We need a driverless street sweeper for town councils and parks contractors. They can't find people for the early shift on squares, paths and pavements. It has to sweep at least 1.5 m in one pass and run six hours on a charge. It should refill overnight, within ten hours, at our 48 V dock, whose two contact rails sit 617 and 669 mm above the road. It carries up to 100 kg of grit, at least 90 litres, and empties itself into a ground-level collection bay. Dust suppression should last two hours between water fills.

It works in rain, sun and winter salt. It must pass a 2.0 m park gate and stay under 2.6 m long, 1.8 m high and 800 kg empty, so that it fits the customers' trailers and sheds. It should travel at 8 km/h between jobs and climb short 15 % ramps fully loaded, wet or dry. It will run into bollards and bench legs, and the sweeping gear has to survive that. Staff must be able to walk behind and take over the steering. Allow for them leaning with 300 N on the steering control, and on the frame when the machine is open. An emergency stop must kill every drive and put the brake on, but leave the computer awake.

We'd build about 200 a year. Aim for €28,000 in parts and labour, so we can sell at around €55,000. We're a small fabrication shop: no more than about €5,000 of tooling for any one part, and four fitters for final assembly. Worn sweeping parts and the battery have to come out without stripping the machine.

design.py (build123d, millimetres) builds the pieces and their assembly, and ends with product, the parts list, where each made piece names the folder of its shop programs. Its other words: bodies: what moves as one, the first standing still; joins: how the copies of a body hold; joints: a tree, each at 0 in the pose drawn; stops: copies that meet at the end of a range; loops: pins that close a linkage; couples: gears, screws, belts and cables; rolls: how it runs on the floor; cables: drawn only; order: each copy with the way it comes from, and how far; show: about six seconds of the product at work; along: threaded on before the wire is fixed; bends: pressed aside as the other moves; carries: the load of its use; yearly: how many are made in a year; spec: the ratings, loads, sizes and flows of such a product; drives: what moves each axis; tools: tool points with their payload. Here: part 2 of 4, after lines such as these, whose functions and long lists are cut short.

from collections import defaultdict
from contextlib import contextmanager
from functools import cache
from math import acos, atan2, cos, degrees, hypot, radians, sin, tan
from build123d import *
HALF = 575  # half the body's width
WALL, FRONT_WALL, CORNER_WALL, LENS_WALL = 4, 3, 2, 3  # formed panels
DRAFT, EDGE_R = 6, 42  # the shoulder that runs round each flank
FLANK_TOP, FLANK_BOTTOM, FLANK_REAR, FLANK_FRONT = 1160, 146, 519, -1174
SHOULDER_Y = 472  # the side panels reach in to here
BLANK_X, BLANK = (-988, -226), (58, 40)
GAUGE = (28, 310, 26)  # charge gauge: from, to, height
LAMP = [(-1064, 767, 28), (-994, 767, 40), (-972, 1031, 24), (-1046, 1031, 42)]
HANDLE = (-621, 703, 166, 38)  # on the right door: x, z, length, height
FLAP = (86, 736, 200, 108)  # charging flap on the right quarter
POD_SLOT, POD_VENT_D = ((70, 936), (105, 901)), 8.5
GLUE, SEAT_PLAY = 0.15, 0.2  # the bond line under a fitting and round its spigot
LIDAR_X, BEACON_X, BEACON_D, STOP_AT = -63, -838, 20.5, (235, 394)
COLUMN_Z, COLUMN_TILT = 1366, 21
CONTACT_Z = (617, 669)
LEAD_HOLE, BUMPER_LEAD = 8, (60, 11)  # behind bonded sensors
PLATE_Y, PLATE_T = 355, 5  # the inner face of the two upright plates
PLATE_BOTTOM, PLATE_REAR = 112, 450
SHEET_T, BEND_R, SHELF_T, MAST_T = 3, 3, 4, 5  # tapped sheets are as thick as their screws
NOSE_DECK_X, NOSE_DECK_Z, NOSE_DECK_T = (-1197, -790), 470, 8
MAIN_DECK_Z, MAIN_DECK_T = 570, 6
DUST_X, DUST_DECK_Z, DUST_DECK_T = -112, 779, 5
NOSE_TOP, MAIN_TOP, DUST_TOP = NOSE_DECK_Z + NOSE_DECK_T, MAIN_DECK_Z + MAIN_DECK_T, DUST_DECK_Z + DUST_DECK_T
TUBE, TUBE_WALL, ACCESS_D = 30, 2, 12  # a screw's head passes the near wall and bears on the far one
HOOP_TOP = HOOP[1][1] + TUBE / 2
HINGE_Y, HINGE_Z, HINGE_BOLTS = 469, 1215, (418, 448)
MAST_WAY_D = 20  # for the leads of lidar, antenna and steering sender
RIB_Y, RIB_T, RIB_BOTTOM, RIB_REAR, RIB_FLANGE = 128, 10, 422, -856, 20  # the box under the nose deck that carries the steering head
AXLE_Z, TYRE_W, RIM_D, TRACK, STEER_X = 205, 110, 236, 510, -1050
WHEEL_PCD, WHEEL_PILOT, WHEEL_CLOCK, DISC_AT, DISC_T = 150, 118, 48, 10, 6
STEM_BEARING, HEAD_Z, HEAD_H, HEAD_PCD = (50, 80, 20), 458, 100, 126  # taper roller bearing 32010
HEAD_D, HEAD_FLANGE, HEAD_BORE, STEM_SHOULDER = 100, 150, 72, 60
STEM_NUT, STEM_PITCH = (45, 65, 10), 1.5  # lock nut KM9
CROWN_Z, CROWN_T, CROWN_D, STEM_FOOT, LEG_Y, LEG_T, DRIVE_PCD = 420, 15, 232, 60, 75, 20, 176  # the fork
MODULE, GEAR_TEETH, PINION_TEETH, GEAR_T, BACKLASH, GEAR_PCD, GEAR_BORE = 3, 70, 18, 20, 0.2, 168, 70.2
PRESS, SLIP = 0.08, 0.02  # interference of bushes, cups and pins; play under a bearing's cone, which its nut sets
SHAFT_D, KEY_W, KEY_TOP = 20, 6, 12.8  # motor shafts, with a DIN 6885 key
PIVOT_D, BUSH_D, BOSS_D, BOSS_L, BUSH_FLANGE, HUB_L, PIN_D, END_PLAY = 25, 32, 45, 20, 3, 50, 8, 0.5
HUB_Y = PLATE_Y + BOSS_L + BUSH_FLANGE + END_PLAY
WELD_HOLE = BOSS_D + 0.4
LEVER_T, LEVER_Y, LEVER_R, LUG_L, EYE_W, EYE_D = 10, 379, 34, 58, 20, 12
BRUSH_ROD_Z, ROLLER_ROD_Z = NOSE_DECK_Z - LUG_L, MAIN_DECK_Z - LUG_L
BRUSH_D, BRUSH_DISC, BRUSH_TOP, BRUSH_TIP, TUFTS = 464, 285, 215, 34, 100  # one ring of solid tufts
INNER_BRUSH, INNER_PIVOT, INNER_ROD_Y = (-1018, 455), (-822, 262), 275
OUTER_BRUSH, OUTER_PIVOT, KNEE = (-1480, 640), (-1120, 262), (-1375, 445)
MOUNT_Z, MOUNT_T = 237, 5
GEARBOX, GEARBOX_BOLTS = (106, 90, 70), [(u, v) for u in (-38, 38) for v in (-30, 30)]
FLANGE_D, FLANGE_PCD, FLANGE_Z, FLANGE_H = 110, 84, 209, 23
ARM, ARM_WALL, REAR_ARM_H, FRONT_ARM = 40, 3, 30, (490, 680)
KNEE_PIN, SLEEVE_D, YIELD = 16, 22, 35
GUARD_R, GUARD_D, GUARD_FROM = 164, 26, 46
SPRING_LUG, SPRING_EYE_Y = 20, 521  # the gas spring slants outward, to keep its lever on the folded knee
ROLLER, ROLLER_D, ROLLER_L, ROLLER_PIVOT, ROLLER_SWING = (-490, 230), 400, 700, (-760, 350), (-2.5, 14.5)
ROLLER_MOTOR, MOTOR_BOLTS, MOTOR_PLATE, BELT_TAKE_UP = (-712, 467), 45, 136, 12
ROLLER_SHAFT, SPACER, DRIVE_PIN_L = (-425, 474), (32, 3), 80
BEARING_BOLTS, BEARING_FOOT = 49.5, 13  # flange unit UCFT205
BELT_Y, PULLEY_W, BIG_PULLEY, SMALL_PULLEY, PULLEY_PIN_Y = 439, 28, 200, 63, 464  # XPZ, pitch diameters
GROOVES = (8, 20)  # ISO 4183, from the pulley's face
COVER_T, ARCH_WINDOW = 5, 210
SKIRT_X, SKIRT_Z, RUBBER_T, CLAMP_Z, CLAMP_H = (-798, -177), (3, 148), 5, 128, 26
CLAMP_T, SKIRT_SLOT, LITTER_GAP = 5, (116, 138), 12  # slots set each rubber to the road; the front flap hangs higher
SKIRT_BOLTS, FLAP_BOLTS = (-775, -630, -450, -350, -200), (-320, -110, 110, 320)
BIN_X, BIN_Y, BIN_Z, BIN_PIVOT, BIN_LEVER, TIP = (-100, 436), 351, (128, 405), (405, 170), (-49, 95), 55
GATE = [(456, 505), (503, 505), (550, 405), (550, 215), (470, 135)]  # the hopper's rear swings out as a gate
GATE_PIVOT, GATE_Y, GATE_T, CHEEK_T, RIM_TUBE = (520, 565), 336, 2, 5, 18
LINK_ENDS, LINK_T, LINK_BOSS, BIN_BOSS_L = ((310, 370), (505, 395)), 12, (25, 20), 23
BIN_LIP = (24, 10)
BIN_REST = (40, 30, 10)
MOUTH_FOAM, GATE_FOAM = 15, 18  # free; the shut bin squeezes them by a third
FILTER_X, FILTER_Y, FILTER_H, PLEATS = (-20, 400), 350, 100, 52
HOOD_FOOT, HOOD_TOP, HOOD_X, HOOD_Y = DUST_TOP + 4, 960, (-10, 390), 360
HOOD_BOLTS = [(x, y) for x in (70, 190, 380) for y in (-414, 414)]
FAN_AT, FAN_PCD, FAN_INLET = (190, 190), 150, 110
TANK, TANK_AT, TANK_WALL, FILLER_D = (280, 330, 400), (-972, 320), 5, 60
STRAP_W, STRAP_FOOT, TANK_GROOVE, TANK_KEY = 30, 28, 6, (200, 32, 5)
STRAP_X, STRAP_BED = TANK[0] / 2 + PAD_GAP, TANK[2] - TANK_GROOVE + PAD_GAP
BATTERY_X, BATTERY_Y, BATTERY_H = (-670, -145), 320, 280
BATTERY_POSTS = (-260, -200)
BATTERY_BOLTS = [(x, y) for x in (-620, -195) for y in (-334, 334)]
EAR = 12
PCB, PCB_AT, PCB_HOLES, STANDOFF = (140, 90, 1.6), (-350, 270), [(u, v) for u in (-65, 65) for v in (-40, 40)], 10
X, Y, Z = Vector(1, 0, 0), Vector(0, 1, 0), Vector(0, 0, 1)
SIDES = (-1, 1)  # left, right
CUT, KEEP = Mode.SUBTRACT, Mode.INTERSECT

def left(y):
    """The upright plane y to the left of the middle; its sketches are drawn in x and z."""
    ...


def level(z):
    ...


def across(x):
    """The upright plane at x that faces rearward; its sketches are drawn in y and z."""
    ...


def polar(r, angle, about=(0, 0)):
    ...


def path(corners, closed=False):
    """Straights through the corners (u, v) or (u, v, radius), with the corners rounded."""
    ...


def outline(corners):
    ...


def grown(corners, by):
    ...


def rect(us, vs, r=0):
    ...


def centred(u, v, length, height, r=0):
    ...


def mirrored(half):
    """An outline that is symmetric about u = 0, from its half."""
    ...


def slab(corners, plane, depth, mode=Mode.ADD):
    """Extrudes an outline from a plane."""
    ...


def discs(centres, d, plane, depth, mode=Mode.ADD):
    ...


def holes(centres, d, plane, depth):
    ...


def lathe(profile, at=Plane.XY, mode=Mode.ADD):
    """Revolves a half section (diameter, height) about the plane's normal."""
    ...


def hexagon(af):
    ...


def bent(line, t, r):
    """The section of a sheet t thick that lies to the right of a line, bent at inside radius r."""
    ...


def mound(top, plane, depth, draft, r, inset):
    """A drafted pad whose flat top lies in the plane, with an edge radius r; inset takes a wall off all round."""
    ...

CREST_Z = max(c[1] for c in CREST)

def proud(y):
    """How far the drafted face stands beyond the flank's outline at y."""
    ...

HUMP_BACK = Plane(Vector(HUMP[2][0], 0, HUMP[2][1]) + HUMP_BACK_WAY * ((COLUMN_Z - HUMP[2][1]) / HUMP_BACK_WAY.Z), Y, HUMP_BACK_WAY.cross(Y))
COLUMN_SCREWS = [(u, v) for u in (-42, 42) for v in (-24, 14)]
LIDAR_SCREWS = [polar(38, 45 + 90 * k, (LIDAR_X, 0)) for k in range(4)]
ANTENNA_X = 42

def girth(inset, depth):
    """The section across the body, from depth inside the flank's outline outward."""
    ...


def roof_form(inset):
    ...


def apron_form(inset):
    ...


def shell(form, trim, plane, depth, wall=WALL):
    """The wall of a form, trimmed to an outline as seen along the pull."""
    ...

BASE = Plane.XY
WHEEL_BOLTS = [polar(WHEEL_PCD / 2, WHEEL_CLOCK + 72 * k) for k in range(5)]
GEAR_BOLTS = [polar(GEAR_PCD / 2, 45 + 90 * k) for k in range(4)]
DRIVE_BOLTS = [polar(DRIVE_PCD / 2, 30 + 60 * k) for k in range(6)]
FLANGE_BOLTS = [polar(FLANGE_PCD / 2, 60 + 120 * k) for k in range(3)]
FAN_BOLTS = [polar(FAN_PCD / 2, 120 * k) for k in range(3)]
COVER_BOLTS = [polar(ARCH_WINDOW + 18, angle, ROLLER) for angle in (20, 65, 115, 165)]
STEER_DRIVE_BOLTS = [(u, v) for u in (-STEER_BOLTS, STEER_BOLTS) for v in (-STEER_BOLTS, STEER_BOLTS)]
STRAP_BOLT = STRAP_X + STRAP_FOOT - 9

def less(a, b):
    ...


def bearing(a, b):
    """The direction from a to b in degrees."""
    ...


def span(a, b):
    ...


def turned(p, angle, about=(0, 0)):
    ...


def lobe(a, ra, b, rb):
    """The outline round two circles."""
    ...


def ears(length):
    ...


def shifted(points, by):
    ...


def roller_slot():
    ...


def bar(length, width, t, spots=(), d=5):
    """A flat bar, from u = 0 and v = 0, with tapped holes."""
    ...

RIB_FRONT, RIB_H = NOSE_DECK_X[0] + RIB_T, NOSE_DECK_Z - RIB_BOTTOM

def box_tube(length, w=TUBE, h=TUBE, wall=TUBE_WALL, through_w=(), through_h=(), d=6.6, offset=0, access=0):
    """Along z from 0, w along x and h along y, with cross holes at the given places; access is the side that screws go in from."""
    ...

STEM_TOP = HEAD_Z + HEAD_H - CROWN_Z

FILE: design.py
def make_stem():
    d, thread = STEM_BEARING[0] - SLIP, STEM_NUT[0]
    with BuildPart() as stem:
        lathe([(0, 0), (STEM_FOOT - 10, 0), (STEM_FOOT, 5), (STEM_FOOT, CROWN_T), (GEAR_BORE - 0.2, CROWN_T), (GEAR_BORE - 0.2, CROWN_T + GEAR_T - 1), (GEAR_BORE - 2.2, CROWN_T + GEAR_T),
               (STEM_SHOULDER, CROWN_T + GEAR_T), (STEM_SHOULDER, HEAD_Z - CROWN_Z), (d, HEAD_Z - CROWN_Z), (d, STEM_TOP - 4), (d - 2, STEM_TOP - 3),
               (thread, STEM_TOP - 3), (thread, STEM_TOP + 12), (thread - 2, STEM_TOP + 13), (0, STEM_TOP + 13)])  # M45 x 1.5 for a KM9 lock nut
    return stem.part


def make_fork_crown():
    with BuildPart() as crown:
        discs([(0, 0)], CROWN_D, BASE, CROWN_T)
        holes([(0, 0)], STEM_FOOT + 0.4, BASE, CROWN_T)
        holes(GEAR_BOLTS, 8, BASE, CROWN_T)
    return crown.part


def make_fork_leg():
    top = CROWN_Z - AXLE_Z
    with BuildPart() as leg:
        slab([(-65, top), (-106, 0), (-106, -106, 106), (106, -106, 106), (106, 0), (65, top)], BASE, LEG_T)
        holes([(0, 0)], 150.5, BASE, LEG_T)
        holes(DRIVE_BOLTS, 11, BASE, LEG_T)
    return leg.part


def spur(teeth):
    """Involute teeth, 20 degrees, with a tooth on the x axis."""
    pitch = MODULE * teeth / 2
    base, root, tip = pitch * cos(radians(20)), pitch - 1.25 * MODULE, pitch + MODULE
    involute = lambda r: degrees(tan(acos(base / r)) - acos(base / r))
    half = lambda r: 90 / teeth - degrees(BACKLASH / 2 / pitch) + involute(pitch) - involute(max(r, base))
    blend = 0.42 * MODULE
    heel = root + blend
    foot = max(base, heel)
    radii = [foot + (tip - foot) * k / 4 for k in range(5)]
    neck, toe = half(foot), half(foot) + degrees(blend / root)
    edges = []
    for k in range(teeth):
        at = lambda r, angle: Vector(*polar(r, 360 * k / teeth + angle))
        for way in SIDES:
            edges.append(Edge.make_spline([at(r, way * half(r)) for r in radii]))
            edges.append(Edge.make_three_point_arc(at(heel, way * neck), at(root + 0.3 * blend, way * (neck + 0.3 * (toe - neck))), at(root, way * toe)))
            if foot > heel:
                edges.append(Edge.make_line(at(foot, way * neck), at(heel, way * neck)))
        edges.append(Edge.make_three_point_arc(at(tip, -half(tip)), at(tip, 0), at(tip, half(tip))))
        edges.append(Edge.make_three_point_arc(at(root, toe), at(root, 180 / teeth), at(root, 360 / teeth - toe)))
    return Face(Wire(edges))


def keyway(depth):
    slab(rect((0, KEY_TOP), (-KEY_W / 2, KEY_W / 2)), BASE, depth, CUT)


def make_steering_gear():
    with BuildPart() as gear:
        extrude(spur(GEAR_TEETH), GEAR_T, dir=Z)
        holes([(0, 0)], GEAR_BORE, BASE, GEAR_T)
        holes(GEAR_BOLTS, 9, BASE, GEAR_T)
    return gear.part


def make_pinion():
    with BuildPart() as pinion:
        extrude(spur(PINION_TEETH), GEAR_T, dir=Z)
        holes([(0, 0)], SHAFT_D, BASE, GEAR_T)
        keyway(GEAR_T)
    return pinion.part


# ---------------------------------------------------------------- pivots
def sleeve(outside, inside, length, lead=0.5):
    lathe([(inside + 2 * lead, 0), (outside - 2 * lead, 0), (outside, lead), (outside, length - lead), (outside - 2 * lead, length), (inside + 2 * lead, length), (inside, length - lead), (inside, lead)])


def pin_holes(heights, d=PIN_D):
    holes([(0, z) for z in heights], d, left(-40), 80)


def make_boss():
    with BuildPart() as boss:
        sleeve(BOSS_D, BUSH_D, BOSS_L)
    return boss.part


def make_bush():
    bore, fit, top = PIVOT_D + 0.2, BUSH_D + PRESS, BOSS_L + BUSH_FLANGE
    with BuildPart() as bush:
        lathe([(bore + 1, 0), (fit - 1.5, 0), (fit, 0.75), (fit, BOSS_L), (42, BOSS_L), (42, top), (bore + 1, top), (bore, top - 0.5), (bore, 0.5)])
    return bush.part


def make_hub():
    with BuildPart() as hub:
        sleeve(BOSS_D, PIVOT_D + 0.1, HUB_L)
        pin_holes([HUB_L / 2])
    return hub.part


def shaft(start, end, pins):
    """Bright bar, h9."""
    with BuildPart() as bar:
        discs([(0, 0)], PIVOT_D, level(start), end - start)
        pin_holes(pins)
    return bar.part


BIN_HUB_Y = BIN_Y - SHEET_T - HUB_L


def make_cross_shaft():
    return shaft(-HUB_Y - HUB_L, HUB_Y + HUB_L, [-HUB_Y - HUB_L / 2, INNER_ROD_Y, HUB_Y + HUB_L / 2])


def make_pivot_shaft():
    return shaft(-HUB_L, HUB_L, [0])


def make_bin_shaft():
    return shaft(BIN_HUB_Y, HUB_Y + HUB_L, [BIN_HUB_Y + HUB_L / 2, HUB_Y + HUB_L / 2])


def make_roller_shaft():
    return shaft(*ROLLER_SHAFT, [ROLLER_L / 2 - 5, PULLEY_PIN_Y])


def lug(length):
    with BuildPart() as plate:
        slab([(-18, 0), (18, 0), (14, length + 14, 13), (-14, length + 14, 13)], BASE, LEVER_T)
        holes([(0, length)], 10, BASE, LEVER_T)
    return plate.part


def make_lug():
    return lug(LUG_L)


def make_spring_lug():
    return lug(SPRING_LUG)


def lever(tip):
    slab(lobe((0, 0), LEVER_R, tip, 16), BASE, LEVER_T)
    holes([tip], 10, BASE, LEVER_T)


def hub_hole(t=LEVER_T, at=(0, 0)):
    holes([at], WELD_HOLE, BASE, t)


# ---------------------------------------------------------------- side brushes
def make_inner_lever():
    with BuildPart() as plate:
        lever((0, BRUSH_ROD_Z - INNER_PIVOT[1]))
        hub_hole()
    return plate.part


def make_inner_arm():
    reach = INNER_BRUSH[0] + GEARBOX[0] / 2 + 3 - INNER_PIVOT[0]
    with BuildPart() as arm:
        discs([(0, 0)], 2 * LEVER_R, BASE, LEVER_T)
        slab(rect((reach, 0), (-ARM / 2, ARM / 2)), BASE, LEVER_T)
        hub_hole()
    return arm.part


def gearbox_holes(at=(0, 0)):
    holes([at], 40.3, BASE, MOUNT_T)
    holes(shifted(GEARBOX_BOLTS, at), 9, BASE, MOUNT_T)


def make_inner_mount():
    with BuildPart() as plate:
        slab(rect((-GEARBOX[0] / 2, 125), (-48, 48), 8), BASE, MOUNT_T)
        gearbox_holes()
    return plate.part


def make_cheek():
    top = NOSE_DECK_Z - OUTER_PIVOT[1]
    with BuildPart() as cheek:
        slab([(-34, -34, 33), (34, -34, 33), (34, 60), (55, top), (-55, top), (-34, 60)], BASE, LEVER_T)
        hub_hole()
        holes([(0, 48), (0, 95), (0, BRUSH_ROD_Z - OUTER_PIVOT[1])], 26, BASE, LEVER_T)
    return cheek.part


def make_outer_lever():
    with BuildPart() as plate:
        lever((0, BRUSH_ROD_Z - OUTER_PIVOT[1]))
        slab(rect((-100, 0), (-ARM / 2, ARM / 2), 5), BASE, LEVER_T)
        hub_hole()
    return plate.part


def make_rear_arm():
    return box_tube(OUTER_PIVOT[0] - 30 - KNEE[0] + ARM / 2, ARM, REAR_ARM_H, ARM_WALL, through_h=[ARM / 2], d=SLEEVE_D)


def make_front_arm():
    return box_tube(FRONT_ARM[1] - FRONT_ARM[0], ARM, ARM, ARM_WALL)


def make_knee_pin():
    """Its neck is pressed into the upper plate, and its head keeps it from dropping."""
    top, shank, neck = ARM + 2 * MOUNT_T, KNEE_PIN - 0.04, KNEE_PIN + PRESS
    with BuildPart() as pin:
        lathe([(0, 0), (shank - 2, 0), (shank, 1), (shank, top - MOUNT_T), (neck, top - MOUNT_T + 0.5), (neck, top), (22, top), (22, top + 2), (20, top + 3), (0, top + 3)])
    return pin.part


def make_knee_sleeve():
    with BuildPart() as bush:
        sleeve(SLEEVE_D + PRESS, KNEE_PIN + 0.1, ARM - 0.4)
    return bush.part


STOP_PINS = [(30, -ARM / 2 - PIN_D / 2), turned((30, ARM / 2 + PIN_D / 2), YIELD)]  # about the knee


def knee_holes():
    holes([(0, 0)], KNEE_PIN, BASE, MOUNT_T)
    holes(STOP_PINS, PIN_D, BASE, MOUNT_T)


def make_knee_plate():
    with BuildPart() as plate:
        slab([(-28, -38, 16), (45, -38, 12), (45, 20), (20, 60), (20, 100, 6), (-20, 100, 6), (-28, 40)], BASE, MOUNT_T)
        knee_holes()
    return plate.part


def make_guard_plate():
    """Carries the outer gearmotor and the guard ring; its origin is the knee."""
    hub = less(OUTER_BRUSH, KNEE)
    ring = [(*polar(GUARD_R * 2**0.5, GUARD_FROM + angle, hub), GUARD_R) for angle in (45, 135)]
    with BuildPart() as plate:
        slab([(-28, -38, 16), (45, -38, 12), (45, 20), (26, 50), (26, hub[1] + 85, 10), polar(GUARD_R, GUARD_FROM, hub), *ring, polar(GUARD_R, GUARD_FROM + 180, hub), (hub[0], hub[1] - 70, 30), (-28, 90, 30)], BASE, MOUNT_T)
        knee_holes()
        gearbox_holes(hub)
    return plate.part


def make_gusset():
    reach = OUTER_BRUSH[0] + GEARBOX[0] / 2 + 2 - KNEE[0]
    with BuildPart() as gusset:
        slab([(reach, 0), (ARM / 2 + 3, 0), (ARM / 2 + 3, ARM + 2, 3), (reach + 22, GEARBOX[2], 3), (reach, GEARBOX[2], 3)], BASE, MOUNT_T)
    return gusset.part


def tube_section(d, wall):
    return Face(Wire.make_circle(d / 2), [Wire.make_circle(d / 2 - wall)])


def make_guard_ring():
    with BuildPart() as ring:
        revolve(Plane.XZ * Pos(GUARD_R, 0) * tube_section(GUARD_D, TUBE_WALL), Axis.Z, 180)
    return ring.part


def make_brush_flange():
    with BuildPart() as flange:
        lathe([(SHAFT_D + 1, 0), (FLANGE_D - 1, 0), (FLANGE_D, 0.5), (FLANGE_D, 8), (40, 8), (40, FLANGE_H - 1), (38, FLANGE_H), (SHAFT_D + 1, FLANGE_H), (SHAFT_D, FLANGE_H - 0.5), (SHAFT_D, 0.5)])
        keyway(FLANGE_H)
        holes(FLANGE_BOLTS, 6, BASE, 8)
    return flange.part


# ---------------------------------------------------------------- roller broom
ROLLER_REACH, MOTOR_REACH = less(ROLLER, ROLLER_PIVOT), less(ROLLER_MOTOR, ROLLER_PIVOT)
ARM_ANGLE, BELT_ANGLE = bearing(ROLLER_PIVOT, ROLLER), bearing(ROLLER, ROLLER_MOTOR)
BEARING_HOLES = [polar(side * BEARING_BOLTS, ARM_ANGLE, ROLLER_REACH) for side in SIDES]
MOTOR_HOLES = [(u, v) for u in (-MOTOR_BOLTS, MOTOR_BOLTS) for v in (-MOTOR_BOLTS, MOTOR_BOLTS)]


def bearing_seat():
    discs([ROLLER_REACH], 76, BASE, LEVER_T)
    holes([ROLLER_REACH], 40, BASE, LEVER_T)
    holes(BEARING_HOLES, 10, BASE, LEVER_T)


def make_drive_arm():
    """The motor's slots tension the belts."""
    with BuildPart() as arm:
        slab(lobe((0, 0), 38, BEARING_HOLES[1], 22), BASE, LEVER_T)
        slab(lobe((0, 0), 38, MOTOR_REACH, 56), BASE, LEVER_T)
        slab(centred(*MOTOR_REACH, MOTOR_PLATE, MOTOR_PLATE, 8), BASE, LEVER_T)
        bearing_seat()
        hub_hole()
        holes([MOTOR_REACH], 2 * BELT_TAKE_UP + 32, BASE, LEVER_T)
        for spot in shifted(MOTOR_HOLES, MOTOR_REACH):
            slab(lobe(polar(BELT_TAKE_UP, BELT_ANGLE, spot), 4.5, polar(-BELT_TAKE_UP, BELT_ANGLE, spot), 4.5), BASE, LEVER_T, CUT)
    return arm.part


def make_idler_arm():
    """Comes off its shaft, so that the roller can be drawn out to the left."""
    with BuildPart() as arm:
        lever((0, ROLLER_ROD_Z - ROLLER_PIVOT[1]))
        slab(lobe((0, 0), 38, BEARING_HOLES[1], 22), BASE, LEVER_T)
        bearing_seat()
        hub_hole()
    return arm.part


def make_roller_cover():
    with BuildPart() as cover:
        slab([(SKIRT_X[0], PLATE_BOTTOM), (SKIRT_X[1], PLATE_BOTTOM), (SKIRT_X[1], SKIRT_Z[1]), (-250, SKIRT_Z[1], 8), (-250, 330, 20), (-375, 462, 20), (-605, 462, 20), (-728, 320, 20), (-728, SKIRT_Z[1] + 40, 8), (SKIRT_X[0], SKIRT_Z[1] + 40, 8)], BASE, COVER_T)
        slab(roller_slot(), BASE, COVER_T, CUT)
        holes(COVER_BOLTS, 5.5, BASE, COVER_T)
        holes([(x, CLAMP_Z) for x in SKIRT_BOLTS], 5, BASE, COVER_T)
    return cover.part


def make_roller_spacer():
    with BuildPart() as spacer:
        extrude(tube_section(*SPACER), LEVER_Y + LEVER_T + 2 - ROLLER_L / 2, dir=Z)
    return spacer.part


def vee(pitch, depth, middle=0):
    """ISO 4183 groove SPZ, from one flank to the other."""
    top, bottom = 9.7 / 2, 9.7 / 2 - depth * tan(radians(18))
    return [(pitch + 4, middle - top), (pitch + 4 - 2 * depth, middle - bottom), (pitch + 4 - 2 * depth, middle + bottom), (pitch + 4, middle + top)]


def vees(pitch):
    return [corner for middle in GROOVES for corner in vee(pitch, 10, middle)]


def make_roller_pulley():
    start = BELT_Y - PULLEY_W / 2
    length, bore = ROLLER_SHAFT[1] - start, PIVOT_D + 0.1
    with BuildPart() as pulley:
        lathe([(bore + 1, 0), (BIG_PULLEY + 4, 0), *vees(BIG_PULLEY), (BIG_PULLEY + 4, PULLEY_W), (BOSS_D, PULLEY_W), (BOSS_D, length - 1), (BOSS_D - 2, length), (bore + 1, length), (bore, length - 0.5), (bore, 0.5)])
        pin_holes([PULLEY_PIN_Y - start])
    return pulley.part


def make_motor_pulley():
    with BuildPart() as pulley:
        lathe([(SHAFT_D + 1, 0), (SMALL_PULLEY + 4, 0), *vees(SMALL_PULLEY), (SMALL_PULLEY + 4, PULLEY_W), (SHAFT_D + 1, PULLEY_W), (SHAFT_D, PULLEY_W - 0.5), (SHAFT_D, 0.5)])
        keyway(PULLEY_W)
    return pulley.part


def strip(length, heights, t, bolts, d):
    with BuildPart() as sheet:
        slab(rect(length, heights, 3), BASE, t)
        holes([(u, CLAMP_Z) for u in bolts], d, BASE, t)
    return sheet.part


def rubber(length, bolts):
    with BuildPart() as sheet:
        slab(rect(length, SKIRT_Z, 3), BASE, RUBBER_T)
        for u in bolts:
            slab(lobe((u, SKIRT_SLOT[0]), 3, (u, SKIRT_SLOT[1]), 3), BASE, RUBBER_T, CUT)
    return sheet.part


CLAMP_SPAN, FLAP_SPAN = (CLAMP_Z - CLAMP_H / 2, CLAMP_Z + CLAMP_H / 2), (2 - PLATE_Y, PLATE_Y - 2)


def make_skirt():
    return rubber(SKIRT_X, SKIRT_BOLTS)


def make_skirt_clamp():
    return strip(SKIRT_X, CLAMP_SPAN, CLAMP_T, SKIRT_BOLTS, 5.5)


def make_flap():
    return rubber(FLAP_SPAN, FLAP_BOLTS)


def make_flap_clamp():
    return strip(FLAP_SPAN, CLAMP_SPAN, CLAMP_T, FLAP_BOLTS, 5.5)


def make_nut_bar():
    """Welded behind the thin wall, to give the flap's screws a full thread."""
    return strip((FLAP_BOLTS[0] - 15, FLAP_BOLTS[-1] + 15), CLAMP_SPAN, CLAMP_T, FLAP_BOLTS, 5)


# ---------------------------------------------------------------- hopper, air and water
def make_bin():
    with BuildPart() as trough:
        slab(bent([(BIN_Y, BIN_Z[1]), (BIN_Y, BIN_Z[0]), (-BIN_Y, BIN_Z[0]), (-BIN_Y, BIN_Z[1])], SHEET_T, BEND_R), across(BIN_X[0]), BIN_X[1] - BIN_X[0])
        holes([BIN_PIVOT], PIVOT_D + 1, left(-HALF), 2 * HALF)
        holes([LINK_ENDS[0]], 12.5, left(-HALF), 2 * HALF)
    return trough.part


def make_bin_front():
    with BuildPart() as wall:
        slab(mirrored([(BIN_Y - SHEET_T, BIN_Z[0] + SHEET_T, BEND_R + 0.5), (BIN_Y - SHEET_T, BIN_Z[1])]), BASE, SHEET_T)
    return wall.part


def make_bin_lip():
    """Stiffens the front wall's top edge, where the mouth's seal presses on it."""
    return bar(2 * (BIN_Y - SHEET_T), *BIN_LIP)


def make_bin_rest():
    """The shut bin stands on two of these, so that the road's shocks pass by its push rods and pins."""
    return bar(*BIN_REST)


def make_bin_lever():
    with BuildPart() as plate:
        lever(BIN_LEVER)
        hub_hole()
    return plate.part


def make_link():
    ends = [(0, 0), (span(*LINK_ENDS), 0)]
    with BuildPart() as link:
        slab(lobe(ends[0], 14, ends[1], 14), BASE, LINK_T)
        holes(ends, EYE_D + 0.1, BASE, LINK_T)
    return link.part


def tapped_boss(d, length):
    with BuildPart() as boss:
        lathe([(10, 0), (d - 1, 0), (d, 0.5), (d, length - 0.5), (d - 1, length), (10, length)])
    return boss.part


def make_link_boss():
    return tapped_boss(*LINK_BOSS)


def make_bin_boss():
    return tapped_boss(LINK_BOSS[0], BIN_BOSS_L)


def make_gate():
    with BuildPart() as gate:
        slab(bent(GATE, GATE_T, BEND_R), left(-GATE_Y), 2 * GATE_Y)
    return gate.part


RIM_X = GATE[-1][0] - GATE_T * sin(radians(45)) - RIM_TUBE / 2


def make_gate_cheek():
    x, z = GATE_PIVOT
    with BuildPart() as cheek:
        slab([*GATE[1:], (RIM_X + RIM_TUBE / 2, GATE[-1][1]), (RIM_X + RIM_TUBE / 2, GATE[0][1]), (x - 32, z + 31, 28), (x + 28, z + 31, 27), (x + 28, z - 19, 22)], BASE, CHEEK_T)
        hub_hole(CHEEK_T, GATE_PIVOT)
        holes([LINK_ENDS[1]], LINK_BOSS[0] + 0.3, BASE, CHEEK_T)
    return cheek.part


RIM_Y = GATE_Y + 1
RIM = [(-RIM_Y, GATE[0][1] - 10), (-RIM_Y, GATE[-1][1], 2 * RIM_TUBE), (RIM_Y, GATE[-1][1], 2 * RIM_TUBE), (RIM_Y, GATE[0][1] - 10)]


def make_gate_rim():
    with BuildPart() as rim:
        sweep(Pos(0, *RIM[0]) * tube_section(RIM_TUBE, TUBE_WALL), Plane.YZ * path(RIM))
    return rim.part


LIP_X = RIM_X - RIM_TUBE / 2 - SHEET_T


def horseshoe(outer_y, t):
    """Follows the floor and both sides of the bin's open end."""
    inner_y, floor = GATE_Y - 6, BIN_Z[0] + SHEET_T / 2
    with BuildPart() as frame:
        slab(mirrored([(outer_y, floor - 14, 6), (outer_y, BIN_Z[1]), (inner_y, BIN_Z[1]), (inner_y, floor + 16, 24)]), BASE, t)
    return frame.part


def make_gate_lip():
    return horseshoe(BIN_Y - SHEET_T - 3, SHEET_T)


HOOD_OUTLINE = rect(HOOD_X, (-HOOD_Y, HOOD_Y), 10)
HOOD_FLANGE = rect((HOOD_X[0] - 56, HOOD_X[1] + 56), (-HOOD_Y - 68, HOOD_Y + 68))


@cache
def hood_form(inset):
    with BuildPart() as form:
        slab(grown(HOOD_OUTLINE, 120), level(HOOD_FOOT - 20), 20 + WALL - inset)
        add(mound(HOOD_OUTLINE, level(HOOD_TOP), HOOD_TOP - HOOD_FOOT + 10, 5, 25, inset))
    return form.part


def make_filter_hood():
    with BuildPart() as hood:
        shell(hood_form, HOOD_FLANGE, level(HOOD_FOOT), 300)
        holes(HOOD_BOLTS, 6.5, level(HOOD_FOOT), WALL)
        for side in SIDES:
            holes([(FAN_AT[0], side * FAN_AT[1])], FAN_INLET, level(HOOD_TOP - 10), 20)
            holes(shifted(FAN_BOLTS, (FAN_AT[0], side * FAN_AT[1])), 5.5, level(HOOD_TOP - 10), 20)
        holes([(FAN_AT[0], 0)], 8.5, level(HOOD_TOP - 10), 20)
    return hood.part


def tank_form(inset):
    """A groove stiffens each of the six walls; the strap lies in the top one."""
    groove = grown(mirrored([(STRAP_W / 2 + 0.5, -TANK_GROOVE), (STRAP_W / 2 + 8.5, 3), (STRAP_W / 2 + 8.5, 20)]), inset)
    with BuildPart() as form:
        slab(grown(centred(0, 0, *TANK[:2]), -inset), level(inset), TANK[2] - 2 * inset)
        fillet(form.edges(), 30 - inset)
        for size, normal_way, along in zip(TANK, (X, Y, Z), (Y, X, X)):
            for out in (normal_way, -normal_way):
                slab(groove, Plane(Z * (TANK[2] / 2) + out * (size / 2), out.cross(along), along).offset(-TANK[2]), 2 * TANK[2], CUT)
    return form.part


FILLER_Y, OUTLET_Z = 90, 40


def make_tank():
    with BuildPart() as tank:
        add(tank_form(0))
        add(tank_form(TANK_WALL), mode=CUT)
        holes([(0, FILLER_Y)], FILLER_D, level(TANK[2] - 10), 20)
        holes([(0, OUTLET_Z)], 16, left(TANK[1] / 2 - 10), 20)
    return tank.part


STRAP_LINE = [(-STRAP_BOLT - 9, 1), (-STRAP_X - 1, 1, 4), (-STRAP_X - 1, STRAP_BED + 1, 4)]
STRAP_LINE += [(-c[0], *c[1:]) for c in STRAP_LINE[::-1]]


def make_tank_strap():
    with BuildPart() as strap:
        sweep(across(STRAP_LINE[0][0]) * outline(centred(0, 1, STRAP_W, 2)), Plane.XZ * path(STRAP_LINE))
        holes([(side * STRAP_BOLT, 0) for side in SIDES], 6.6, BASE, 2)
    return strap.part


def make_tank_key():
    """Lies in the groove under the tank, and keeps it from sliding sideways."""
    return bar(*TANK_KEY)


def make_control_board():
    with BuildPart() as board:
        slab(centred(0, 0, *PCB[:2]), BASE, PCB[2])
        holes(PCB_HOLES, 3.2, BASE, PCB[2])
    return board.part


# ---------------------------------------------------------------- bought: standard parts
HEADS = {4: (7, 3), 5: (8.5, 4), 6: (10, 5), 8: (13, 6), 10: (16, 8)}
PITCH = {3: 0.5, 4: 0.7, 5: 0.8, 6: 1, 8: 1.25, 10: 1.5, 12: 1.75}


@cache
def make_screw(standard, d, length):
    shank = [(0, -length), (d - 1.2 * min(d / 5, 1), -length), (d, 0.6 * min(d / 5, 1) - length), (d, 0)]
    with BuildPart() as screw:
        if standard == "ISO4762":
            across_head, key = HEADS[d]
            lathe([*shank, (across_head, 0), (across_head, 0.9 * d), (across_head - 0.2 * d, d), (0, d)])
            slab(hexagon(key), level(0.45 * d), d, CUT)
        elif standard == "ISO7380":
            lathe([*shank, (1.75 * d, 0), (1.75 * d, 0.08 * d), (1.3 * d, 0.55 * d, 0.6 * d), (0, 0.55 * d)])
            slab(hexagon({3: 2, 5: 3, 6: 4, 8: 5}[d]), level(0.2 * d), d, CUT)
        else:
            lathe([*shank, (0, 0)])
            slab(hexagon(1.5 * d), BASE, 0.625 * d)
    return screw.part


def make_shoulder_screw(length):
    """ISO 7379, 12 mm shoulder and M10; its origin is the shoulder's foot."""
    with BuildPart() as screw:
        lathe([(0, -16), (8.5, -16), (10, -15), (10, 0), (EYE_D, 0), (EYE_D, length + 0.25), (18, length + 0.25), (18, length + 8), (16, length + 9), (0, length + 9)])
        slab(hexagon(6), level(length + 4), 6, CUT)
    return screw.part


def make_pin(d, length):
    with BuildPart() as pin:
        lathe([(0, 0), (0.8 * d, 0), (d, 0.1 * d), (d, length - 0.1 * d), (0.8 * d, length), (0, length)])
    return pin.part


def make_spring_pin(length):
    """ISO 8752, heavy; drawn as it sits in its hole, without the slit."""
    d = PIN_D + PRESS
    with BuildPart() as pin:
        lathe([(5, 0), (d - 1, 0), (d, 2), (d, length - 2), (d - 1, length), (5, length)])
    return pin.part


def make_grommet(hole, wall, bore, head, barb=None, cap=0):
    """Rubber: a head on z = 0, a waist that the hole squeezes by an eighth of its wall, and a lip behind the sheet."""
    waist, top = hole + (hole - bore) / 8, 3 + cap
    lip, inside = waist + min(hole / 10, 3), [(0, top), (0, top - 3), (bore, top - 3)] if cap else [(bore, top)]
    spout = [(barb[0], top), (barb[0], barb[1]), (bore, barb[1])] if barb else inside
    with BuildPart() as grommet:
        lathe([(bore, -wall - 4), (hole - 1, -wall - 4), (lip, -wall - 1), (lip, -wall - 0.3), (waist, -wall - 0.3), (waist, 0), (head, 0), (head, top, 1.5), *spout])
    return grommet.part


def make_cable_bush():
    """Rubber, with a flange on one side only: the roof lies on the other."""
    d = MAST_WAY_D - SEAT_PLAY
    with BuildPart() as bush:
        lathe([(17, 0.5 - MAST_T), (d, 0.5 - MAST_T), (d, 0), (26, 0), (26, 2), (17, 2)])
    return bush.part


def make_gate_seal():
    """The bin's floor presses into it; the bin's sides pass it by a millimetre."""
    return horseshoe(BIN_Y - SHEET_T - 1, GATE_FOAM)


def make_ring(inside, outside, height):
    with BuildPart() as ring:
        lathe([(inside, 0), (outside, 0), (outside, height), (inside, height)])
    return ring.part


def make_cone(bore, outside, width):
    race = (bore + outside) / 2 - 0.1
    with BuildPart() as cone:
        lathe([(bore, 0), (race + 4, 0), (race - 4, width), (bore, width)])
    return cone.part


def make_cup(bore, outside, width):
    race = (bore + outside) / 2 + 0.1
    with BuildPart() as cup:
        lathe([(race + 4, 0), (outside, 0), (outside, width), (race - 4, width)])
    return cup.part


def make_axle_nut():
    with BuildPart() as nut:
        slab(hexagon(30), BASE, 18)
        lathe([(0, 18), (28, 18), (28, 22), (24, 24), (0, 24)])
        holes([(0, 0)], 20, BASE, 24)
    return nut.part


def make_slotted_nut(bore, outside, height):
    with BuildPart() as nut:
        sleeve(outside, bore, height)
        for k in range(4):
            slab([turned(p[:2], 90 * k) for p in centred(outside / 2, 0, 4, 5)], BASE, height, CUT)
    return nut.part


def make_collar(height):
    """Bonding fastener: a plate that is glued to a panel, and a tapped collar."""
    with BuildPart() as collar:
        lathe([(0, 0), (30, 0), (30, 1.5), (13, 1.5), (13, height), (6, height), (6, height - 13), (0, height - 13)])
    return collar.part


def make_pillar():
    with BuildPart() as pillar:
        slab(hexagon(5.5), BASE, STANDOFF)
        discs([(0, 0)], 3, level(-6), 6)
        holes([(0, 0)], 3, level(STANDOFF - 7), 7)
    return pillar.part


def make_magnet():
    with BuildPart() as magnet:
        lathe([(0, 13), (25, 13), (25, 0), (6, 0), (6, 11.5), (0, 11.5)])
    return magnet.part


def under_shoulder(y):
    return FLANK_TOP + proud(y) - WALL / cos(radians(DRAFT))

def make_hinge_base():
    """Built for the right door; its origin is on the hinge's axis. The knuckle stands in the roof's seam."""
    foot = HOOP_TOP + TUBE - HINGE_Z
    with BuildPart() as base:
        slab(rect((-30, 30), (HINGE_BOLTS[0] - 13 - HINGE_Y, -0.3)), level(foot), 10)
        for x in (-30, 15):
            slab(rect((-2.7, -0.3), (foot, 0)), across(x), 15)
            discs([(0, 0)], 10, across(x), 15)
        discs([(0, 0)], 5, across(-15), 30)
        holes([(0, y - HINGE_Y) for y in HINGE_BOLTS], 6, level(foot), 10)
    return base.part


def make_hinge_leaf():
    near, far = (under_shoulder(HINGE_Y + v) - HINGE_Z for v in (2.7, 46))
    with BuildPart() as leaf:
        slab([(0.3, 0), (0.3, near - 3), (46, far - 3), (46, far), (2.7, near), (2.7, 0)], across(-14.7), 29.4)
        slab([(4, near - 3.2), (46, far - 3), (46, far), (4, under_shoulder(HINGE_Y + 4) - HINGE_Z)], across(-30), 60)
        discs([(0, 0)], 10, across(-14.7), 29.4)
        holes([(0, 0)], 5.1, across(-15), 30)
    return leaf.part


# ---------------------------------------------------------------- bought: wheels, drives and brushes
def make_tyre():
    w, d = TYRE_W / 2, 2 * AXLE_Z
    rings = [p for at in (296, 340) for p in ((at - 3, w), (at, w - 1.5), (at + 3, w))]
    half = [(RIM_D, w - 8), (RIM_D + 24, w), *rings, (d, w, 24), (d, 20), (d - 12, 18), (d - 12, 14), (d, 12)]
    with BuildPart() as tyre:
        lathe([*half, *[(c[0], -c[1], *c[2:]) for c in half[::-1]]])
    return tyre.part


def make_rim():
    w = TYRE_W / 2 - 8
    with BuildPart() as rim:
        lathe([(RIM_D, -w), (RIM_D, w), (RIM_D + 4, w + 2), (RIM_D + 4, w + 5), (RIM_D - 14, w + 5, 4), (RIM_D - 16, 34), (RIM_D - 32, 32, 3), (RIM_D - 38, DISC_AT + DISC_T, 4),
               (WHEEL_PILOT + 0.5, DISC_AT + DISC_T), (WHEEL_PILOT + 0.5, DISC_AT), (RIM_D - 10, DISC_AT), (RIM_D - 10, -w)])
        holes(WHEEL_BOLTS, 13.5, level(DISC_AT), DISC_T)
    return rim.part


def make_wheel_drive():
    """Gear case, motor and brake; z runs out through the wheel."""
    with BuildPart() as drive:
        lathe([(0, -LEG_Y - 125), (110, -LEG_Y - 125), (110, -LEG_Y - 100), (150, -LEG_Y - 100, 5), (150, -LEG_Y), (196, -LEG_Y), (196, 16 - LEG_Y), (156, 16 - LEG_Y), (156, -9), (80.2, -9), (80.2, -50), (0, -50)])
        holes(DRIVE_BOLTS, 10, level(-LEG_Y), 16)
    return drive.part


def make_drive_flange():
    with BuildPart() as flange:
        lathe([(0, -49.8), (80, -49.8), (80, -5), (180, -5), (180, DISC_AT), (WHEEL_PILOT, DISC_AT), (WHEEL_PILOT, 26), (WHEEL_PILOT - 4, 28), (0, 28)])
        holes(WHEEL_BOLTS, 12, level(-5), 20)
    return flange.part


def make_motor_shaft(neck, seat):
    """Stands out of its case along -z: a plain neck, then a keyed seat with an M8 centre hole."""
    with BuildPart() as shaft_end:
        lathe([(0, 29.8), (25, 29.8), (25, -neck), (SHAFT_D, -neck), (SHAFT_D, 1 - neck - seat), (SHAFT_D - 1, 0.5 - neck - seat), (8, 0.5 - neck - seat), (8, 20 - neck - seat), (0, 20 - neck - seat)])
        slab(rect((6, KEY_TOP - 0.3), (0.02 - KEY_W / 2, KEY_W / 2 - 0.02)), level(2 - neck - seat), seat - 3)
    return shaft_end.part


def shaft_bore(pilot=0, depth=0):
    if pilot:
        discs([(0, 0)], pilot, level(-depth), depth)
    holes([(0, 0)], 25.2, level(-depth), 30 + depth)


def make_steering_motor():
    with BuildPart() as motor:
        slab(centred(0, 0, 100, 100, 8), BASE, 10)
        discs([(0, 0)], 76, level(10), 85)
        slab(centred(0, 0, 60, 60, 8), level(95), 105)
        discs([(0, 0)], 56, level(200), 25)
        shaft_bore(50, 5)
        holes(STEER_DRIVE_BOLTS, 9, BASE, 10)
    return motor.part


def make_brush_motor():
    """Worm gear case, with the motor toward +y."""
    length, width, height = GEARBOX
    with BuildPart() as motor:
        slab(centred(0, 0, length, width, 4), BASE, height)
        slab(centred(0, 46, 86, 84, 6), left(-width / 2 - 36), 36)
        lathe([(0, 0), (82, 0), (82, 124, 8), (0, 124)], Plane((0, width / 2 + 36, 46), X, Y))
        shaft_bore(40, 4)
        holes(GEARBOX_BOLTS, 8, BASE, 16)
    return motor.part


def make_roller_motor():
    with BuildPart() as motor:
        slab(centred(0, 0, 110, 110, 8), BASE, 13)
        lathe([(0, 13), (108, 13), (108, 200, 8), (0, 200)])
        shaft_bore()
        holes(MOTOR_HOLES, 8, BASE, 13)
    return motor.part


def make_side_brush():
    """Its origin is on the road, under the middle."""
    root, tip = Vector(BRUSH_DISC / 2 - 9, 0, BRUSH_TOP - 22), Vector(BRUSH_D / 2, 0, BRUSH_TIP)
    tuft = Solid.extrude(Plane(root, Y, tip - root) * outline(centred(0, 0, 4.4, 5)), tip - root)
    with BuildPart() as brush:
        lathe([(40, FLANGE_Z), (FLANGE_D + 0.5, FLANGE_Z), (FLANGE_D + 0.5, BRUSH_TOP), (BRUSH_DISC, BRUSH_TOP, 7), (BRUSH_DISC, BRUSH_TOP - 26), (BRUSH_DISC - 44, BRUSH_TOP - 26), (BRUSH_DISC - 60, FLANGE_Z - 8), (40, FLANGE_Z - 8)])
        holes(FLANGE_BOLTS, 6.6, level(FLANGE_Z - 8), 8)
        add([tuft.rotate(Axis.Z, 360 * k / TUFTS) for k in range(TUFTS)])
    return brush.part


def make_roller():
    """Twelve rows of bristles on a core; the slot in its right hub takes the shaft's pin."""
    row = [(50, -4), (ROLLER_D / 2 - 0.3, -9), (ROLLER_D / 2 - 0.3, 9), (50, 4)]
    with BuildPart() as roller:
        discs([(0, 0)], 110, level(-ROLLER_L / 2), ROLLER_L)
        for k in range(12):
            slab([turned(p, 30 * k) for p in row], level(-ROLLER_L / 2), ROLLER_L)
        holes([(0, 0)], PIVOT_D + 0.2, level(-ROLLER_L / 2), ROLLER_L)
        slab(centred(0, 0, PIN_D + 0.2, DRIVE_PIN_L + 4), level(ROLLER_L / 2 - 5 - PIN_D / 2), 10, CUT)
    return roller.part


SET_SCREW_AT = 29.5


def make_bearing_housing():
    with BuildPart() as housing:
        for side in SIDES:
            slab(lobe((0, 0), 33, (side * BEARING_BOLTS, 0), 12.5), BASE, BEARING_FOOT)
        discs([(0, 0)], 68, BASE, 27)
        holes([(0, 0)], 36.2, BASE, 27)
        holes([(side * BEARING_BOLTS, 0) for side in SIDES], 12, BASE, BEARING_FOOT)
    return housing.part


def make_bearing_insert():
    with BuildPart() as insert:
        sleeve(36, PIVOT_D, 34)
        holes([(0, SET_SCREW_AT)], 6, across(8), 12)
    return insert.part


def make_belt():
    """Its origin is the roller's axis, and the motor lies along x."""
    line = path(lobe((0, 0), BIG_PULLEY / 2, (span(ROLLER, ROLLER_MOTOR), 0), SMALL_PULLEY / 2), closed=True)
    start = line.position_at(0)
    section = [(d / 2 - BIG_PULLEY / 2, z) for d, z in vee(BIG_PULLEY, 8)]
    outward = line.tangent_at(0).cross(Z)
    with BuildPart() as belt:
        sweep(Plane(start, outward, outward.cross(Z)) * outline(section), line)
    return belt.part


def make_rod_case(length, tube, rod):
    """Its origin is the rear eye; the rod runs along x and the motor lies toward +y."""
    with BuildPart() as case:
        discs([(0, 0)], 24, level(-EYE_W / 2), EYE_W)
        slab(rect((0, 22), (-9, 9)), level(-EYE_W / 2), EYE_W)
        slab(rect((-tube / 2 - 2, 1.5 * tube + 6), (-tube / 2 - 2, tube / 2 + 2), tube / 2), across(21), 30)
        discs([(0, 0)], tube, across(51), length - 51)
        discs([(tube + 3, 0)], tube + 2, across(51), 80)
        holes([(0, 0)], rod + 0.2, across(40), length)
        holes([(0, 0)], EYE_D + 0.1, level(-EYE_W), 2 * EYE_W)
    return case.part


def make_rod(length, d, eye=EYE_W):
    """Its origin is the front eye."""
    with BuildPart() as rod:
        discs([(0, 0)], 22, level(-eye / 2), eye)
        discs([(0, 0)], min(d, eye - 2), across(-36), 30)
        discs([(0, 0)], d, across(-length), length - 36)
        holes([(0, 0)], EYE_D + 0.1, level(-eye), 2 * eye)
    return rod.part


def make_strut_tube(length, d):
    with BuildPart() as tube:
        discs([(0, 0)], 22, level(-6), 12)
        slab(rect((0, 24), (-7, 7)), level(-6), 12)
        lathe([(0, 22), (d - 2, 22), (d, 25), (d, length - 8), (14, length), (10.1, length), (10.1, 28), (0, 28)], across(0))
        holes([(0, 0)], EYE_D + 0.1, level(-12), 24)
    return tube.part


# ---------------------------------------------------------------- bought: air, water and electrics
SHAKER, RADAR_STUD, SENSOR_DEPTH = (70, 60, 50), 8, 22


def make_filter():
    """Polyester pleats in a frame, with a bar for the shaker."""
    frame = rect(FILTER_X, (-FILTER_Y, FILTER_Y))
    step = (FILTER_X[1] - FILTER_X[0] - 12) / PLEATS
    peaks = [(FILTER_X[0] + 6 + step * k / 2, 4 if k % 2 else FILTER_H - 12) for k in range(2 * PLEATS + 1)]
    with BuildPart() as panel:
        slab(frame, BASE, FILTER_H)
        slab(HOOD_FLANGE, BASE, HOOD_FOOT - DUST_TOP)
        slab(grown(frame, -8), BASE, FILTER_H, CUT)
        slab([*peaks, *[(x, z + 10) for x, z in peaks[::-1]]], left(4 - FILTER_Y), 2 * FILTER_Y - 8)
        slab(rect(FILTER_X, (-20, 20)), level(FILTER_H - 12), 12)
        holes(HOOD_BOLTS, 6, BASE, HOOD_FOOT - DUST_TOP)
        holes(shifted(ears(SHAKER[0]), (FAN_AT[0], 0)), 4, level(FILTER_H - 10), 10)
    return panel.part


def make_fan():
    with BuildPart() as fan:
        discs([(0, 0)], 220, BASE, 76)
        slab(rect((-150, 0), (30, 110)), BASE, 76)
        lathe([(0, 76), (100, 76), (100, 150, 10), (0, 150)])
        holes([(0, 0)], FAN_INLET, BASE, 70)
        holes([(0, 0)], 208, level(14), 56)
        slab(rect((-147, 0), (34, 104)), level(14), 56, CUT)
        for k in range(7):  # the outlet's guard
            slab(rect((-150, -147), (35 + 10 * k, 43 + 10 * k)), level(14), 56, CUT)
        holes(FAN_BOLTS, 5, BASE, 12)
    return fan.part


def make_unit(length, width, height, fins=False):
    """A case with a mounting ear at each end."""
    with BuildPart() as unit:
        slab(centred(0, 0, length, width, 6), BASE, height)
        slab(centred(0, 0, length + 2 * EAR + 4, min(width - 12, 40), 4), BASE, 4)
        holes(ears(length), 4.5, BASE, 4)
        if fins:
            for k in range(int(width / 16) - 1):
                slab(centred(0, 16 * (k + 1) - 8 * int(width / 16), length - 50, 8), level(height - 10), 10, CUT)
    return unit.part


def make_battery():
    with BuildPart() as battery:
        slab(rect(BATTERY_X, (-BATTERY_Y, BATTERY_Y), 10), BASE, BATTERY_H)
        slab(rect((BATTERY_X[0] + 20, BATTERY_X[1] - 20), (-BATTERY_Y - 27, BATTERY_Y + 27), 5), BASE, 5)
        holes(BATTERY_BOLTS, 7, BASE, 5)
        discs([(x, BATTERY_H - 50) for x in BATTERY_POSTS], 26, left(BATTERY_Y), 18)
    return battery.part


def make_plug(d, head, height, depth):
    """A round head on a spigot that goes down into a hole."""
    with BuildPart() as plug:
        lathe([(0, -depth), (d, -depth), (d, 0), (head, 0), (head, height, min(height / 2, 3)), (0, height)])
    return plug.part


def make_nozzle():
    with BuildPart() as nozzle:
        lathe([(0.6, -62), (6, -62), (6.4, -10), (8, -10), (8, 0), (16, 0), (16, 10), (7, 10), (7, 22), (4, 22), (4, -58), (0.6, -60)])
    return nozzle.part


def make_lidar():
    with BuildPart() as lidar:
        lathe([(0, 0), (112, 0), (112, 6), (102, 8), (100, 12), (100, 104), (105, 105), (105, 117, 2), (0, 117)])
        holes(shifted(LIDAR_SCREWS, (-LIDAR_X, 0)), 6, BASE, 12)
    return lidar.part


def make_antenna():
    """Its front follows the lidar, and its foot the hump's top."""
    with BuildPart() as antenna:
        add(mound(centred(2, 0, 74, 86, 12), level(31), 40, 12, 10, 0))
        for side in SIDES:
            add(mound(rect((-76, -10), (side * 64 - 1, side * 64 + 1), 0.9), level(30), 39, 8, 5, 0))
        add(Pos(-ANTENNA_X, 0, -CREST_Z) * roof_form(0), mode=CUT)
        holes([(LIDAR_X - ANTENNA_X, 0)], 114, level(-10), 50)
    return antenna.part


def make_beacon():
    with BuildPart() as beacon:
        lathe([(0, -16), (BEACON_D - SEAT_PLAY, -16), (BEACON_D - SEAT_PLAY, 0), (75, 0), (75, 51, 4), (0, 51)])
    return beacon.part


def make_stop_button():
    with BuildPart() as button:
        lathe([(0, -40), (19, -40), (19, -16), (22, -16), (22, 0), (28, 0), (28, 3), (22, 8), (22, 17), (32, 19), (32, 26, 3), (0, 27)])
    return button.part


COLUMN_WAY = Vector(cos(radians(COLUMN_TILT)), 0, sin(radians(COLUMN_TILT)))
COLUMN = Plane(HUMP_BACK.origin, Y, COLUMN_WAY)
COLUMN_L, WHEEL_HUB, HAND_WHEEL_D = 62, 22, 282


def make_column():
    """Steer-by-wire sender with a friction brake, on a flange that lies on the hump."""
    with BuildPart() as column:
        lathe([(0, -10), (44, -10), (44, 26), (34, 30), (34, 38), (44, 40), (44, 46), (34, 48), (34, COLUMN_L), (0, COLUMN_L)], COLUMN)
        split(bisect_by=HUMP_BACK, keep=Keep.TOP)
        slab(centred(0, -5, 104, 56, 8), HUMP_BACK, 6)
        holes(COLUMN_SCREWS, 5.5, HUMP_BACK, 6)
        holes([(0, 0)], 25.2, COLUMN.offset(COLUMN_L - 32), 40)
    return column.part


def make_hand_wheel():
    """Three dished spokes and a thin upper one; its origin is the hub's foot."""
    dish, r = 66, HAND_WHEEL_D / 2
    thick = [(20, 3), (70, 24), (r, dish - 7), (r, dish + 6), (70, 44), (20, WHEEL_HUB - 1)]
    thin = [(20, 12), (r, dish - 2), (r, dish + 2), (20, 16)]
    with BuildPart() as wheel:
        lathe([(SHAFT_D, 0), (56, 0), (60, WHEEL_HUB), (SHAFT_D, WHEEL_HUB)])
        keyway(WHEEL_HUB)
        for way, spoke in ((X, thick), (-X, thick), (-Y, thick), (Y, thin)):
            slab(spoke, Plane((0, 0, 0), way, way.cross(Z)).offset(-8), 16)
        with Locations((0, 0, dish)):
            Torus(r, 13, rotation=(0, 0, 45))
    return wheel.part


def make_pad(length, height, t, r, studs=(), stud=(0, 0)):
    """A flat unit that is bonded to a panel, with round faces or keys on it."""
    with BuildPart() as pad:
        slab(centred(0, 0, length, height, r), BASE, t)
        if studs:
            discs(studs, stud[0], level(t), stud[1])
    return pad.part


def make_side_radar():
    with BuildPart() as radar:
        slab(centred(0, 0, *BLANK, 19), BASE, 1.5)
        discs([(0, 0)], LEAD_HOLE - SEAT_PLAY, level(-RADAR_STUD), RADAR_STUD)
    return radar.part


def make_breather():
    with BuildPart() as breather:
        lathe([(4, -7), (POD_VENT_D - SEAT_PLAY, -7), (POD_VENT_D - SEAT_PLAY, 0), (14, 0), (14, 5), (2, 12), (0, 12), (0, 4), (4, 4)])
    return breather.part


def make_corner_sonar():
    with BuildPart() as sonar:
        add(mound(centred(0, 0, 22, 66, 10), level(22), 22, 20, 10, 0))
        holes([(0, -18), (0, 18)], 20, level(19), 5)
    return sonar.part


def make_gauge():
    length, height = GAUGE[1] - GAUGE[0], GAUGE[2]
    with BuildPart() as gauge:
        for start, width in ((0, 146), *((156 + 21 * k, 14) for k in range(5))):
            slab([(start, -height / 2), (start + width, -height / 2), (start + width + height, height / 2), (start + height, height / 2)], level(1), 1.5)
        slab([(0, -height / 2), (length - height, -height / 2), (length, height / 2), (height, height / 2)], BASE, 1)
    return gauge.part


def make_handle():
    with BuildPart() as handle:
        slab(centred(0, 0, *HANDLE[2:], 5), BASE, 2)
        slab(centred(0, 0, HANDLE[2] - 15, HANDLE[3] - 15, 5), level(-14), 14)
        slab(centred(-52, 0, 36, HANDLE[3] - 20, 3), level(-11), 13, CUT)
        slab(centred(22, 0, 102, HANDLE[3] - 14, 3), level(2), 3)
    return handle.part


def make_charge_port():
    with BuildPart() as port:
        slab(centred(0, 0, *FLAP[2:], 8), BASE, 2)
        slab(centred(0, 0, FLAP[2] - 26, FLAP[3] - 26, 6), level(-36), 36)
        slab(centred(FLAP[2] / 2 - 26, 0, 18, FLAP[3] - 34, 3), level(-12), 14, CUT)
        discs([(-10, -6)], 20, level(2), 1.5)
    return port.part


def make_contacts():
    with BuildPart() as block:
        slab(centred(0, 0, 160, 80, 6), BASE, 4)
        for z in CONTACT_Z:
            slab(centred(0, z - sum(CONTACT_Z) / 2, 130, 9, 2), level(4), 15)
    return block.part


def make_bumper():
    """A pressure-sensitive edge that follows the apron."""
    with BuildPart() as bumper:
        slab(girth(-29, 0), Plane((0, 0, 0), Y, Z), 22)
        slab(rect((-120, 0), (-SHOULDER_Y, SHOULDER_Y)), BASE, 22, KEEP)
        fillet([e for e in bumper.edges().filter_by(Plane.XY) if abs(e.center().Y) < SHOULDER_Y - 1 and e.center().X < -40], 8)
        add(apron_form(0), mode=CUT)
    return bumper.part


def make_door_lamp():
    with BuildPart() as lamp:
        slab(grown(LAMP, -3), BASE, 10)
    return lamp.part


# ---------------------------------------------------------------- where each copy goes, what holds it, and the order of assembly
places, bodies, joins, joints, loops, drives, stops = defaultdict(list), {"frame": []}, [], [], [], [], []
order = []
open_steps, open_links = [order], ["frame"]
NAMES = {-1: "left", 1: "right"}


def at(point, z=Z, x=None):
    return Plane(Vector(point), x or (X if abs(Vector(z).X) < 0.5 else Y), z).location


def upright(spot, y, t, side, angle=0):
    """For a plate drawn in x and z that lies from y to y + t on that side."""
    return Pos(spot[0], y + t if side > 0 else -y, spot[1]) * Rot(90, 0, 0) * Rot(0, 0, angle)


def outward(spot, y, side):
    """For a round piece that starts y from the middle and points away from it."""
    return at((spot[0], side * y, spot[1]), side * Y)


def lying(spot, z, t, side):
    """For a level plate drawn for the right side; the left one is turned over."""
    return Pos(spot[0], side * spot[1], z + t * (side < 0)) * Rot(180 * (side < 0), 0, 0)


def normal(place):
    return Plane(place).z_dir


def copy(piece, place, body=None):
    places[piece].append(place)
    name = f"{piece}-{len(places[piece])}"
    bodies.setdefault(body or open_links[-1], []).append(name)
    return name


def step(names, way, travel):
    """way: the direction that it comes from, or the straight moves from its place outward."""
    move = {"path": [[round(c, 3) for c in v] for v in way]} if isinstance(way, list) else {"from": [round(v, 4) for v in way], "travel": travel}
    open_steps[-1].append({"put": names, **(move if open_steps[-1] else {})})


def fit(piece, place, way=Z, travel=60, **held):
    name = copy(piece, place)
    step([name], way, travel)
    joins.extend([name, other, kind] for kind, others in held.items() for other in ([others] if isinstance(others, str) else others))
    return name


def unit(fixed, moving, way, travel=60):
    """The two parts of one bought unit, each as (piece, place, body)."""
    names = [copy(*fixed), copy(*moving)]
    step(names, way, travel)
    return names


def screws(piece, place, spots=((0, 0),), lift=0, onward=(), sunk=0):
    """Screws at the spots of a place, with their heads lift above it; onward is their way out of the machine."""
    names, length = [copy(piece, place * Pos(*spot, lift)) for spot in spots], int(piece.rpartition("x")[2]) + sunk + 2
    step(names, [normal(place) * length, *onward] if onward else normal(place), length)
    return names


def on_washers(screw, washer, t, place, spots):
    step([copy(washer, place * Pos(*spot)) for spot in spots], normal(place), 10)
    screws(screw, place, spots, t)


@contextmanager
def link(body):
    open_links.append(body)
    yield
    open_links.pop()


@contextmanager
def aside(name, way, travel=60):
    """What is built on the bench, and then goes in as one."""
    open_steps.append([])
    yield
    steps = open_steps.pop()
    open_steps[-1].append({"group": name, "steps": steps})
    step(["@" + name], way, travel)


def hinge(name, on, point, axis, swing=None, moves=None, **more):
    joints.append({"name": name, "type": "hinge", "on": on, "moves": moves or name, "at": list(point), "axis": list(axis), **({"range": list(swing)} if swing else {}), **more})


def drive(joint, by, rated, peak, speed, brake=False):
    drives.append({"joint": joint, "by": by, "rated": rated, "peak": peak, "speed": speed, "brake": brake})


def cross_pin(point, into, way=Z):
    return fit("Cross pin", at(Vector(point) - way * 20, way), way, 90, press=into)


def shoulder_screw(length, place, onward=()):
    return fit(f"Shoulder screw 12x{length}", place, [normal(place) * (length + 18), *onward])


def telescope(name, kind, base, arm, anchor, eye, axis, stroke, way, travel, width=EYE_W, motor_side=-Z, screw_ways=((), ())):
    """A push rod, gas spring or stay between an anchor on base and an eye on arm; axis points away from the lugs."""
    anchor, eye = Vector(anchor), Vector(eye)
    along = (eye - anchor).normalized()
    up = axis if axis.cross(along).dot(motor_side) >= 0 else -axis
    parts = unit((f"{kind} case", at(anchor + axis * (width / 2), up, along), name + " case"), (f"{kind} rod", at(eye + axis * (width / 2), up, along), name + " rod"), way, travel)
    for body, point, onward in zip((base, arm), (anchor, eye), screw_ways):
        with link(body):
            shoulder_screw(width, at(point, axis), onward)
    hinge(name + " case", base, anchor, axis)
    joints.append({"name": name + " rod", "type": "slide", "on": name + " case", "moves": name + " rod", "at": list(eye), "axis": list(along), "range": list(stroke)})
    loops.append({"between": [name + " rod", arm], "at": list(eye), "axis": list(axis)})
    return parts


def taper_bearing(kind, point, way, housing_body, shaft_body):
    """point lies in the cone's back face, which looks toward way."""
    return unit((f"{kind} cup", at(point, -way), housing_body), (f"{kind} cone", at(point, -way), shaft_body), way, 25)


# Every screw goes in with medium thread locker.
# The chassis and the upper frame are one MIG weldment.
CROSSWISE = Plane.YZ.location  # a plate drawn in y and z, thick toward +x
plates = {-1: fit("Left plate", upright((0, 0), PLATE_Y, PLATE_T, -1))}
walls = [fit(piece, place, Y, 20, weld=plates[-1]) for piece, place in (
    ("Shroud", Pos()), ("Chute", Pos()), ("Bulkhead", Pos(NOSE_DECK_X[1], 0, NOSE_DECK_Z) * CROSSWISE),
    ("Dust wall", Pos(DUST_X, 0, MAIN_DECK_Z) * CROSSWISE), ("Header", Pos(PLATE_REAR - SHEET_T, 0, GATE[0][1] + 6) * CROSSWISE))]
plates[1] = fit("Right plate", upright((0, 0), PLATE_Y, PLATE_T, 1), Y, 20, weld=walls)
nose_deck = fit("Nose deck", Pos(0, 0, NOSE_DECK_Z), -X, 420, weld=[*plates.values(), walls[2]])
front_rib = fit("Front rib", Pos(NOSE_DECK_X[0], -PLATE_Y, RIB_BOTTOM) * CROSSWISE, -X, 20, weld=[nose_deck, *plates.values()])
side_ribs = []
for side in SIDES:
    side_ribs.append(fit("Side rib", upright((RIB_FRONT, RIB_BOTTOM), RIB_Y, RIB_T, side), -Z, 60, weld=[nose_deck, front_rib]))
    fit("Rib flange", lying((RIB_FRONT, RIB_Y + RIB_T), RIB_BOTTOM, CLAMP_T, side), -Z, 20, weld=side_ribs[-1])  # welded from above
    fit("Tank key", Pos(TANK_AT[0] - TANK_KEY[0] / 2, side * TANK_AT[1] - TANK_KEY[1] / 2, NOSE_TOP), Z, 20, weld=nose_deck)
fit("Rear rib", Pos(RIB_REAR - RIB_T, -RIB_Y, RIB_BOTTOM) * CROSSWISE, -Z, 60, weld=[nose_deck, *side_ribs])
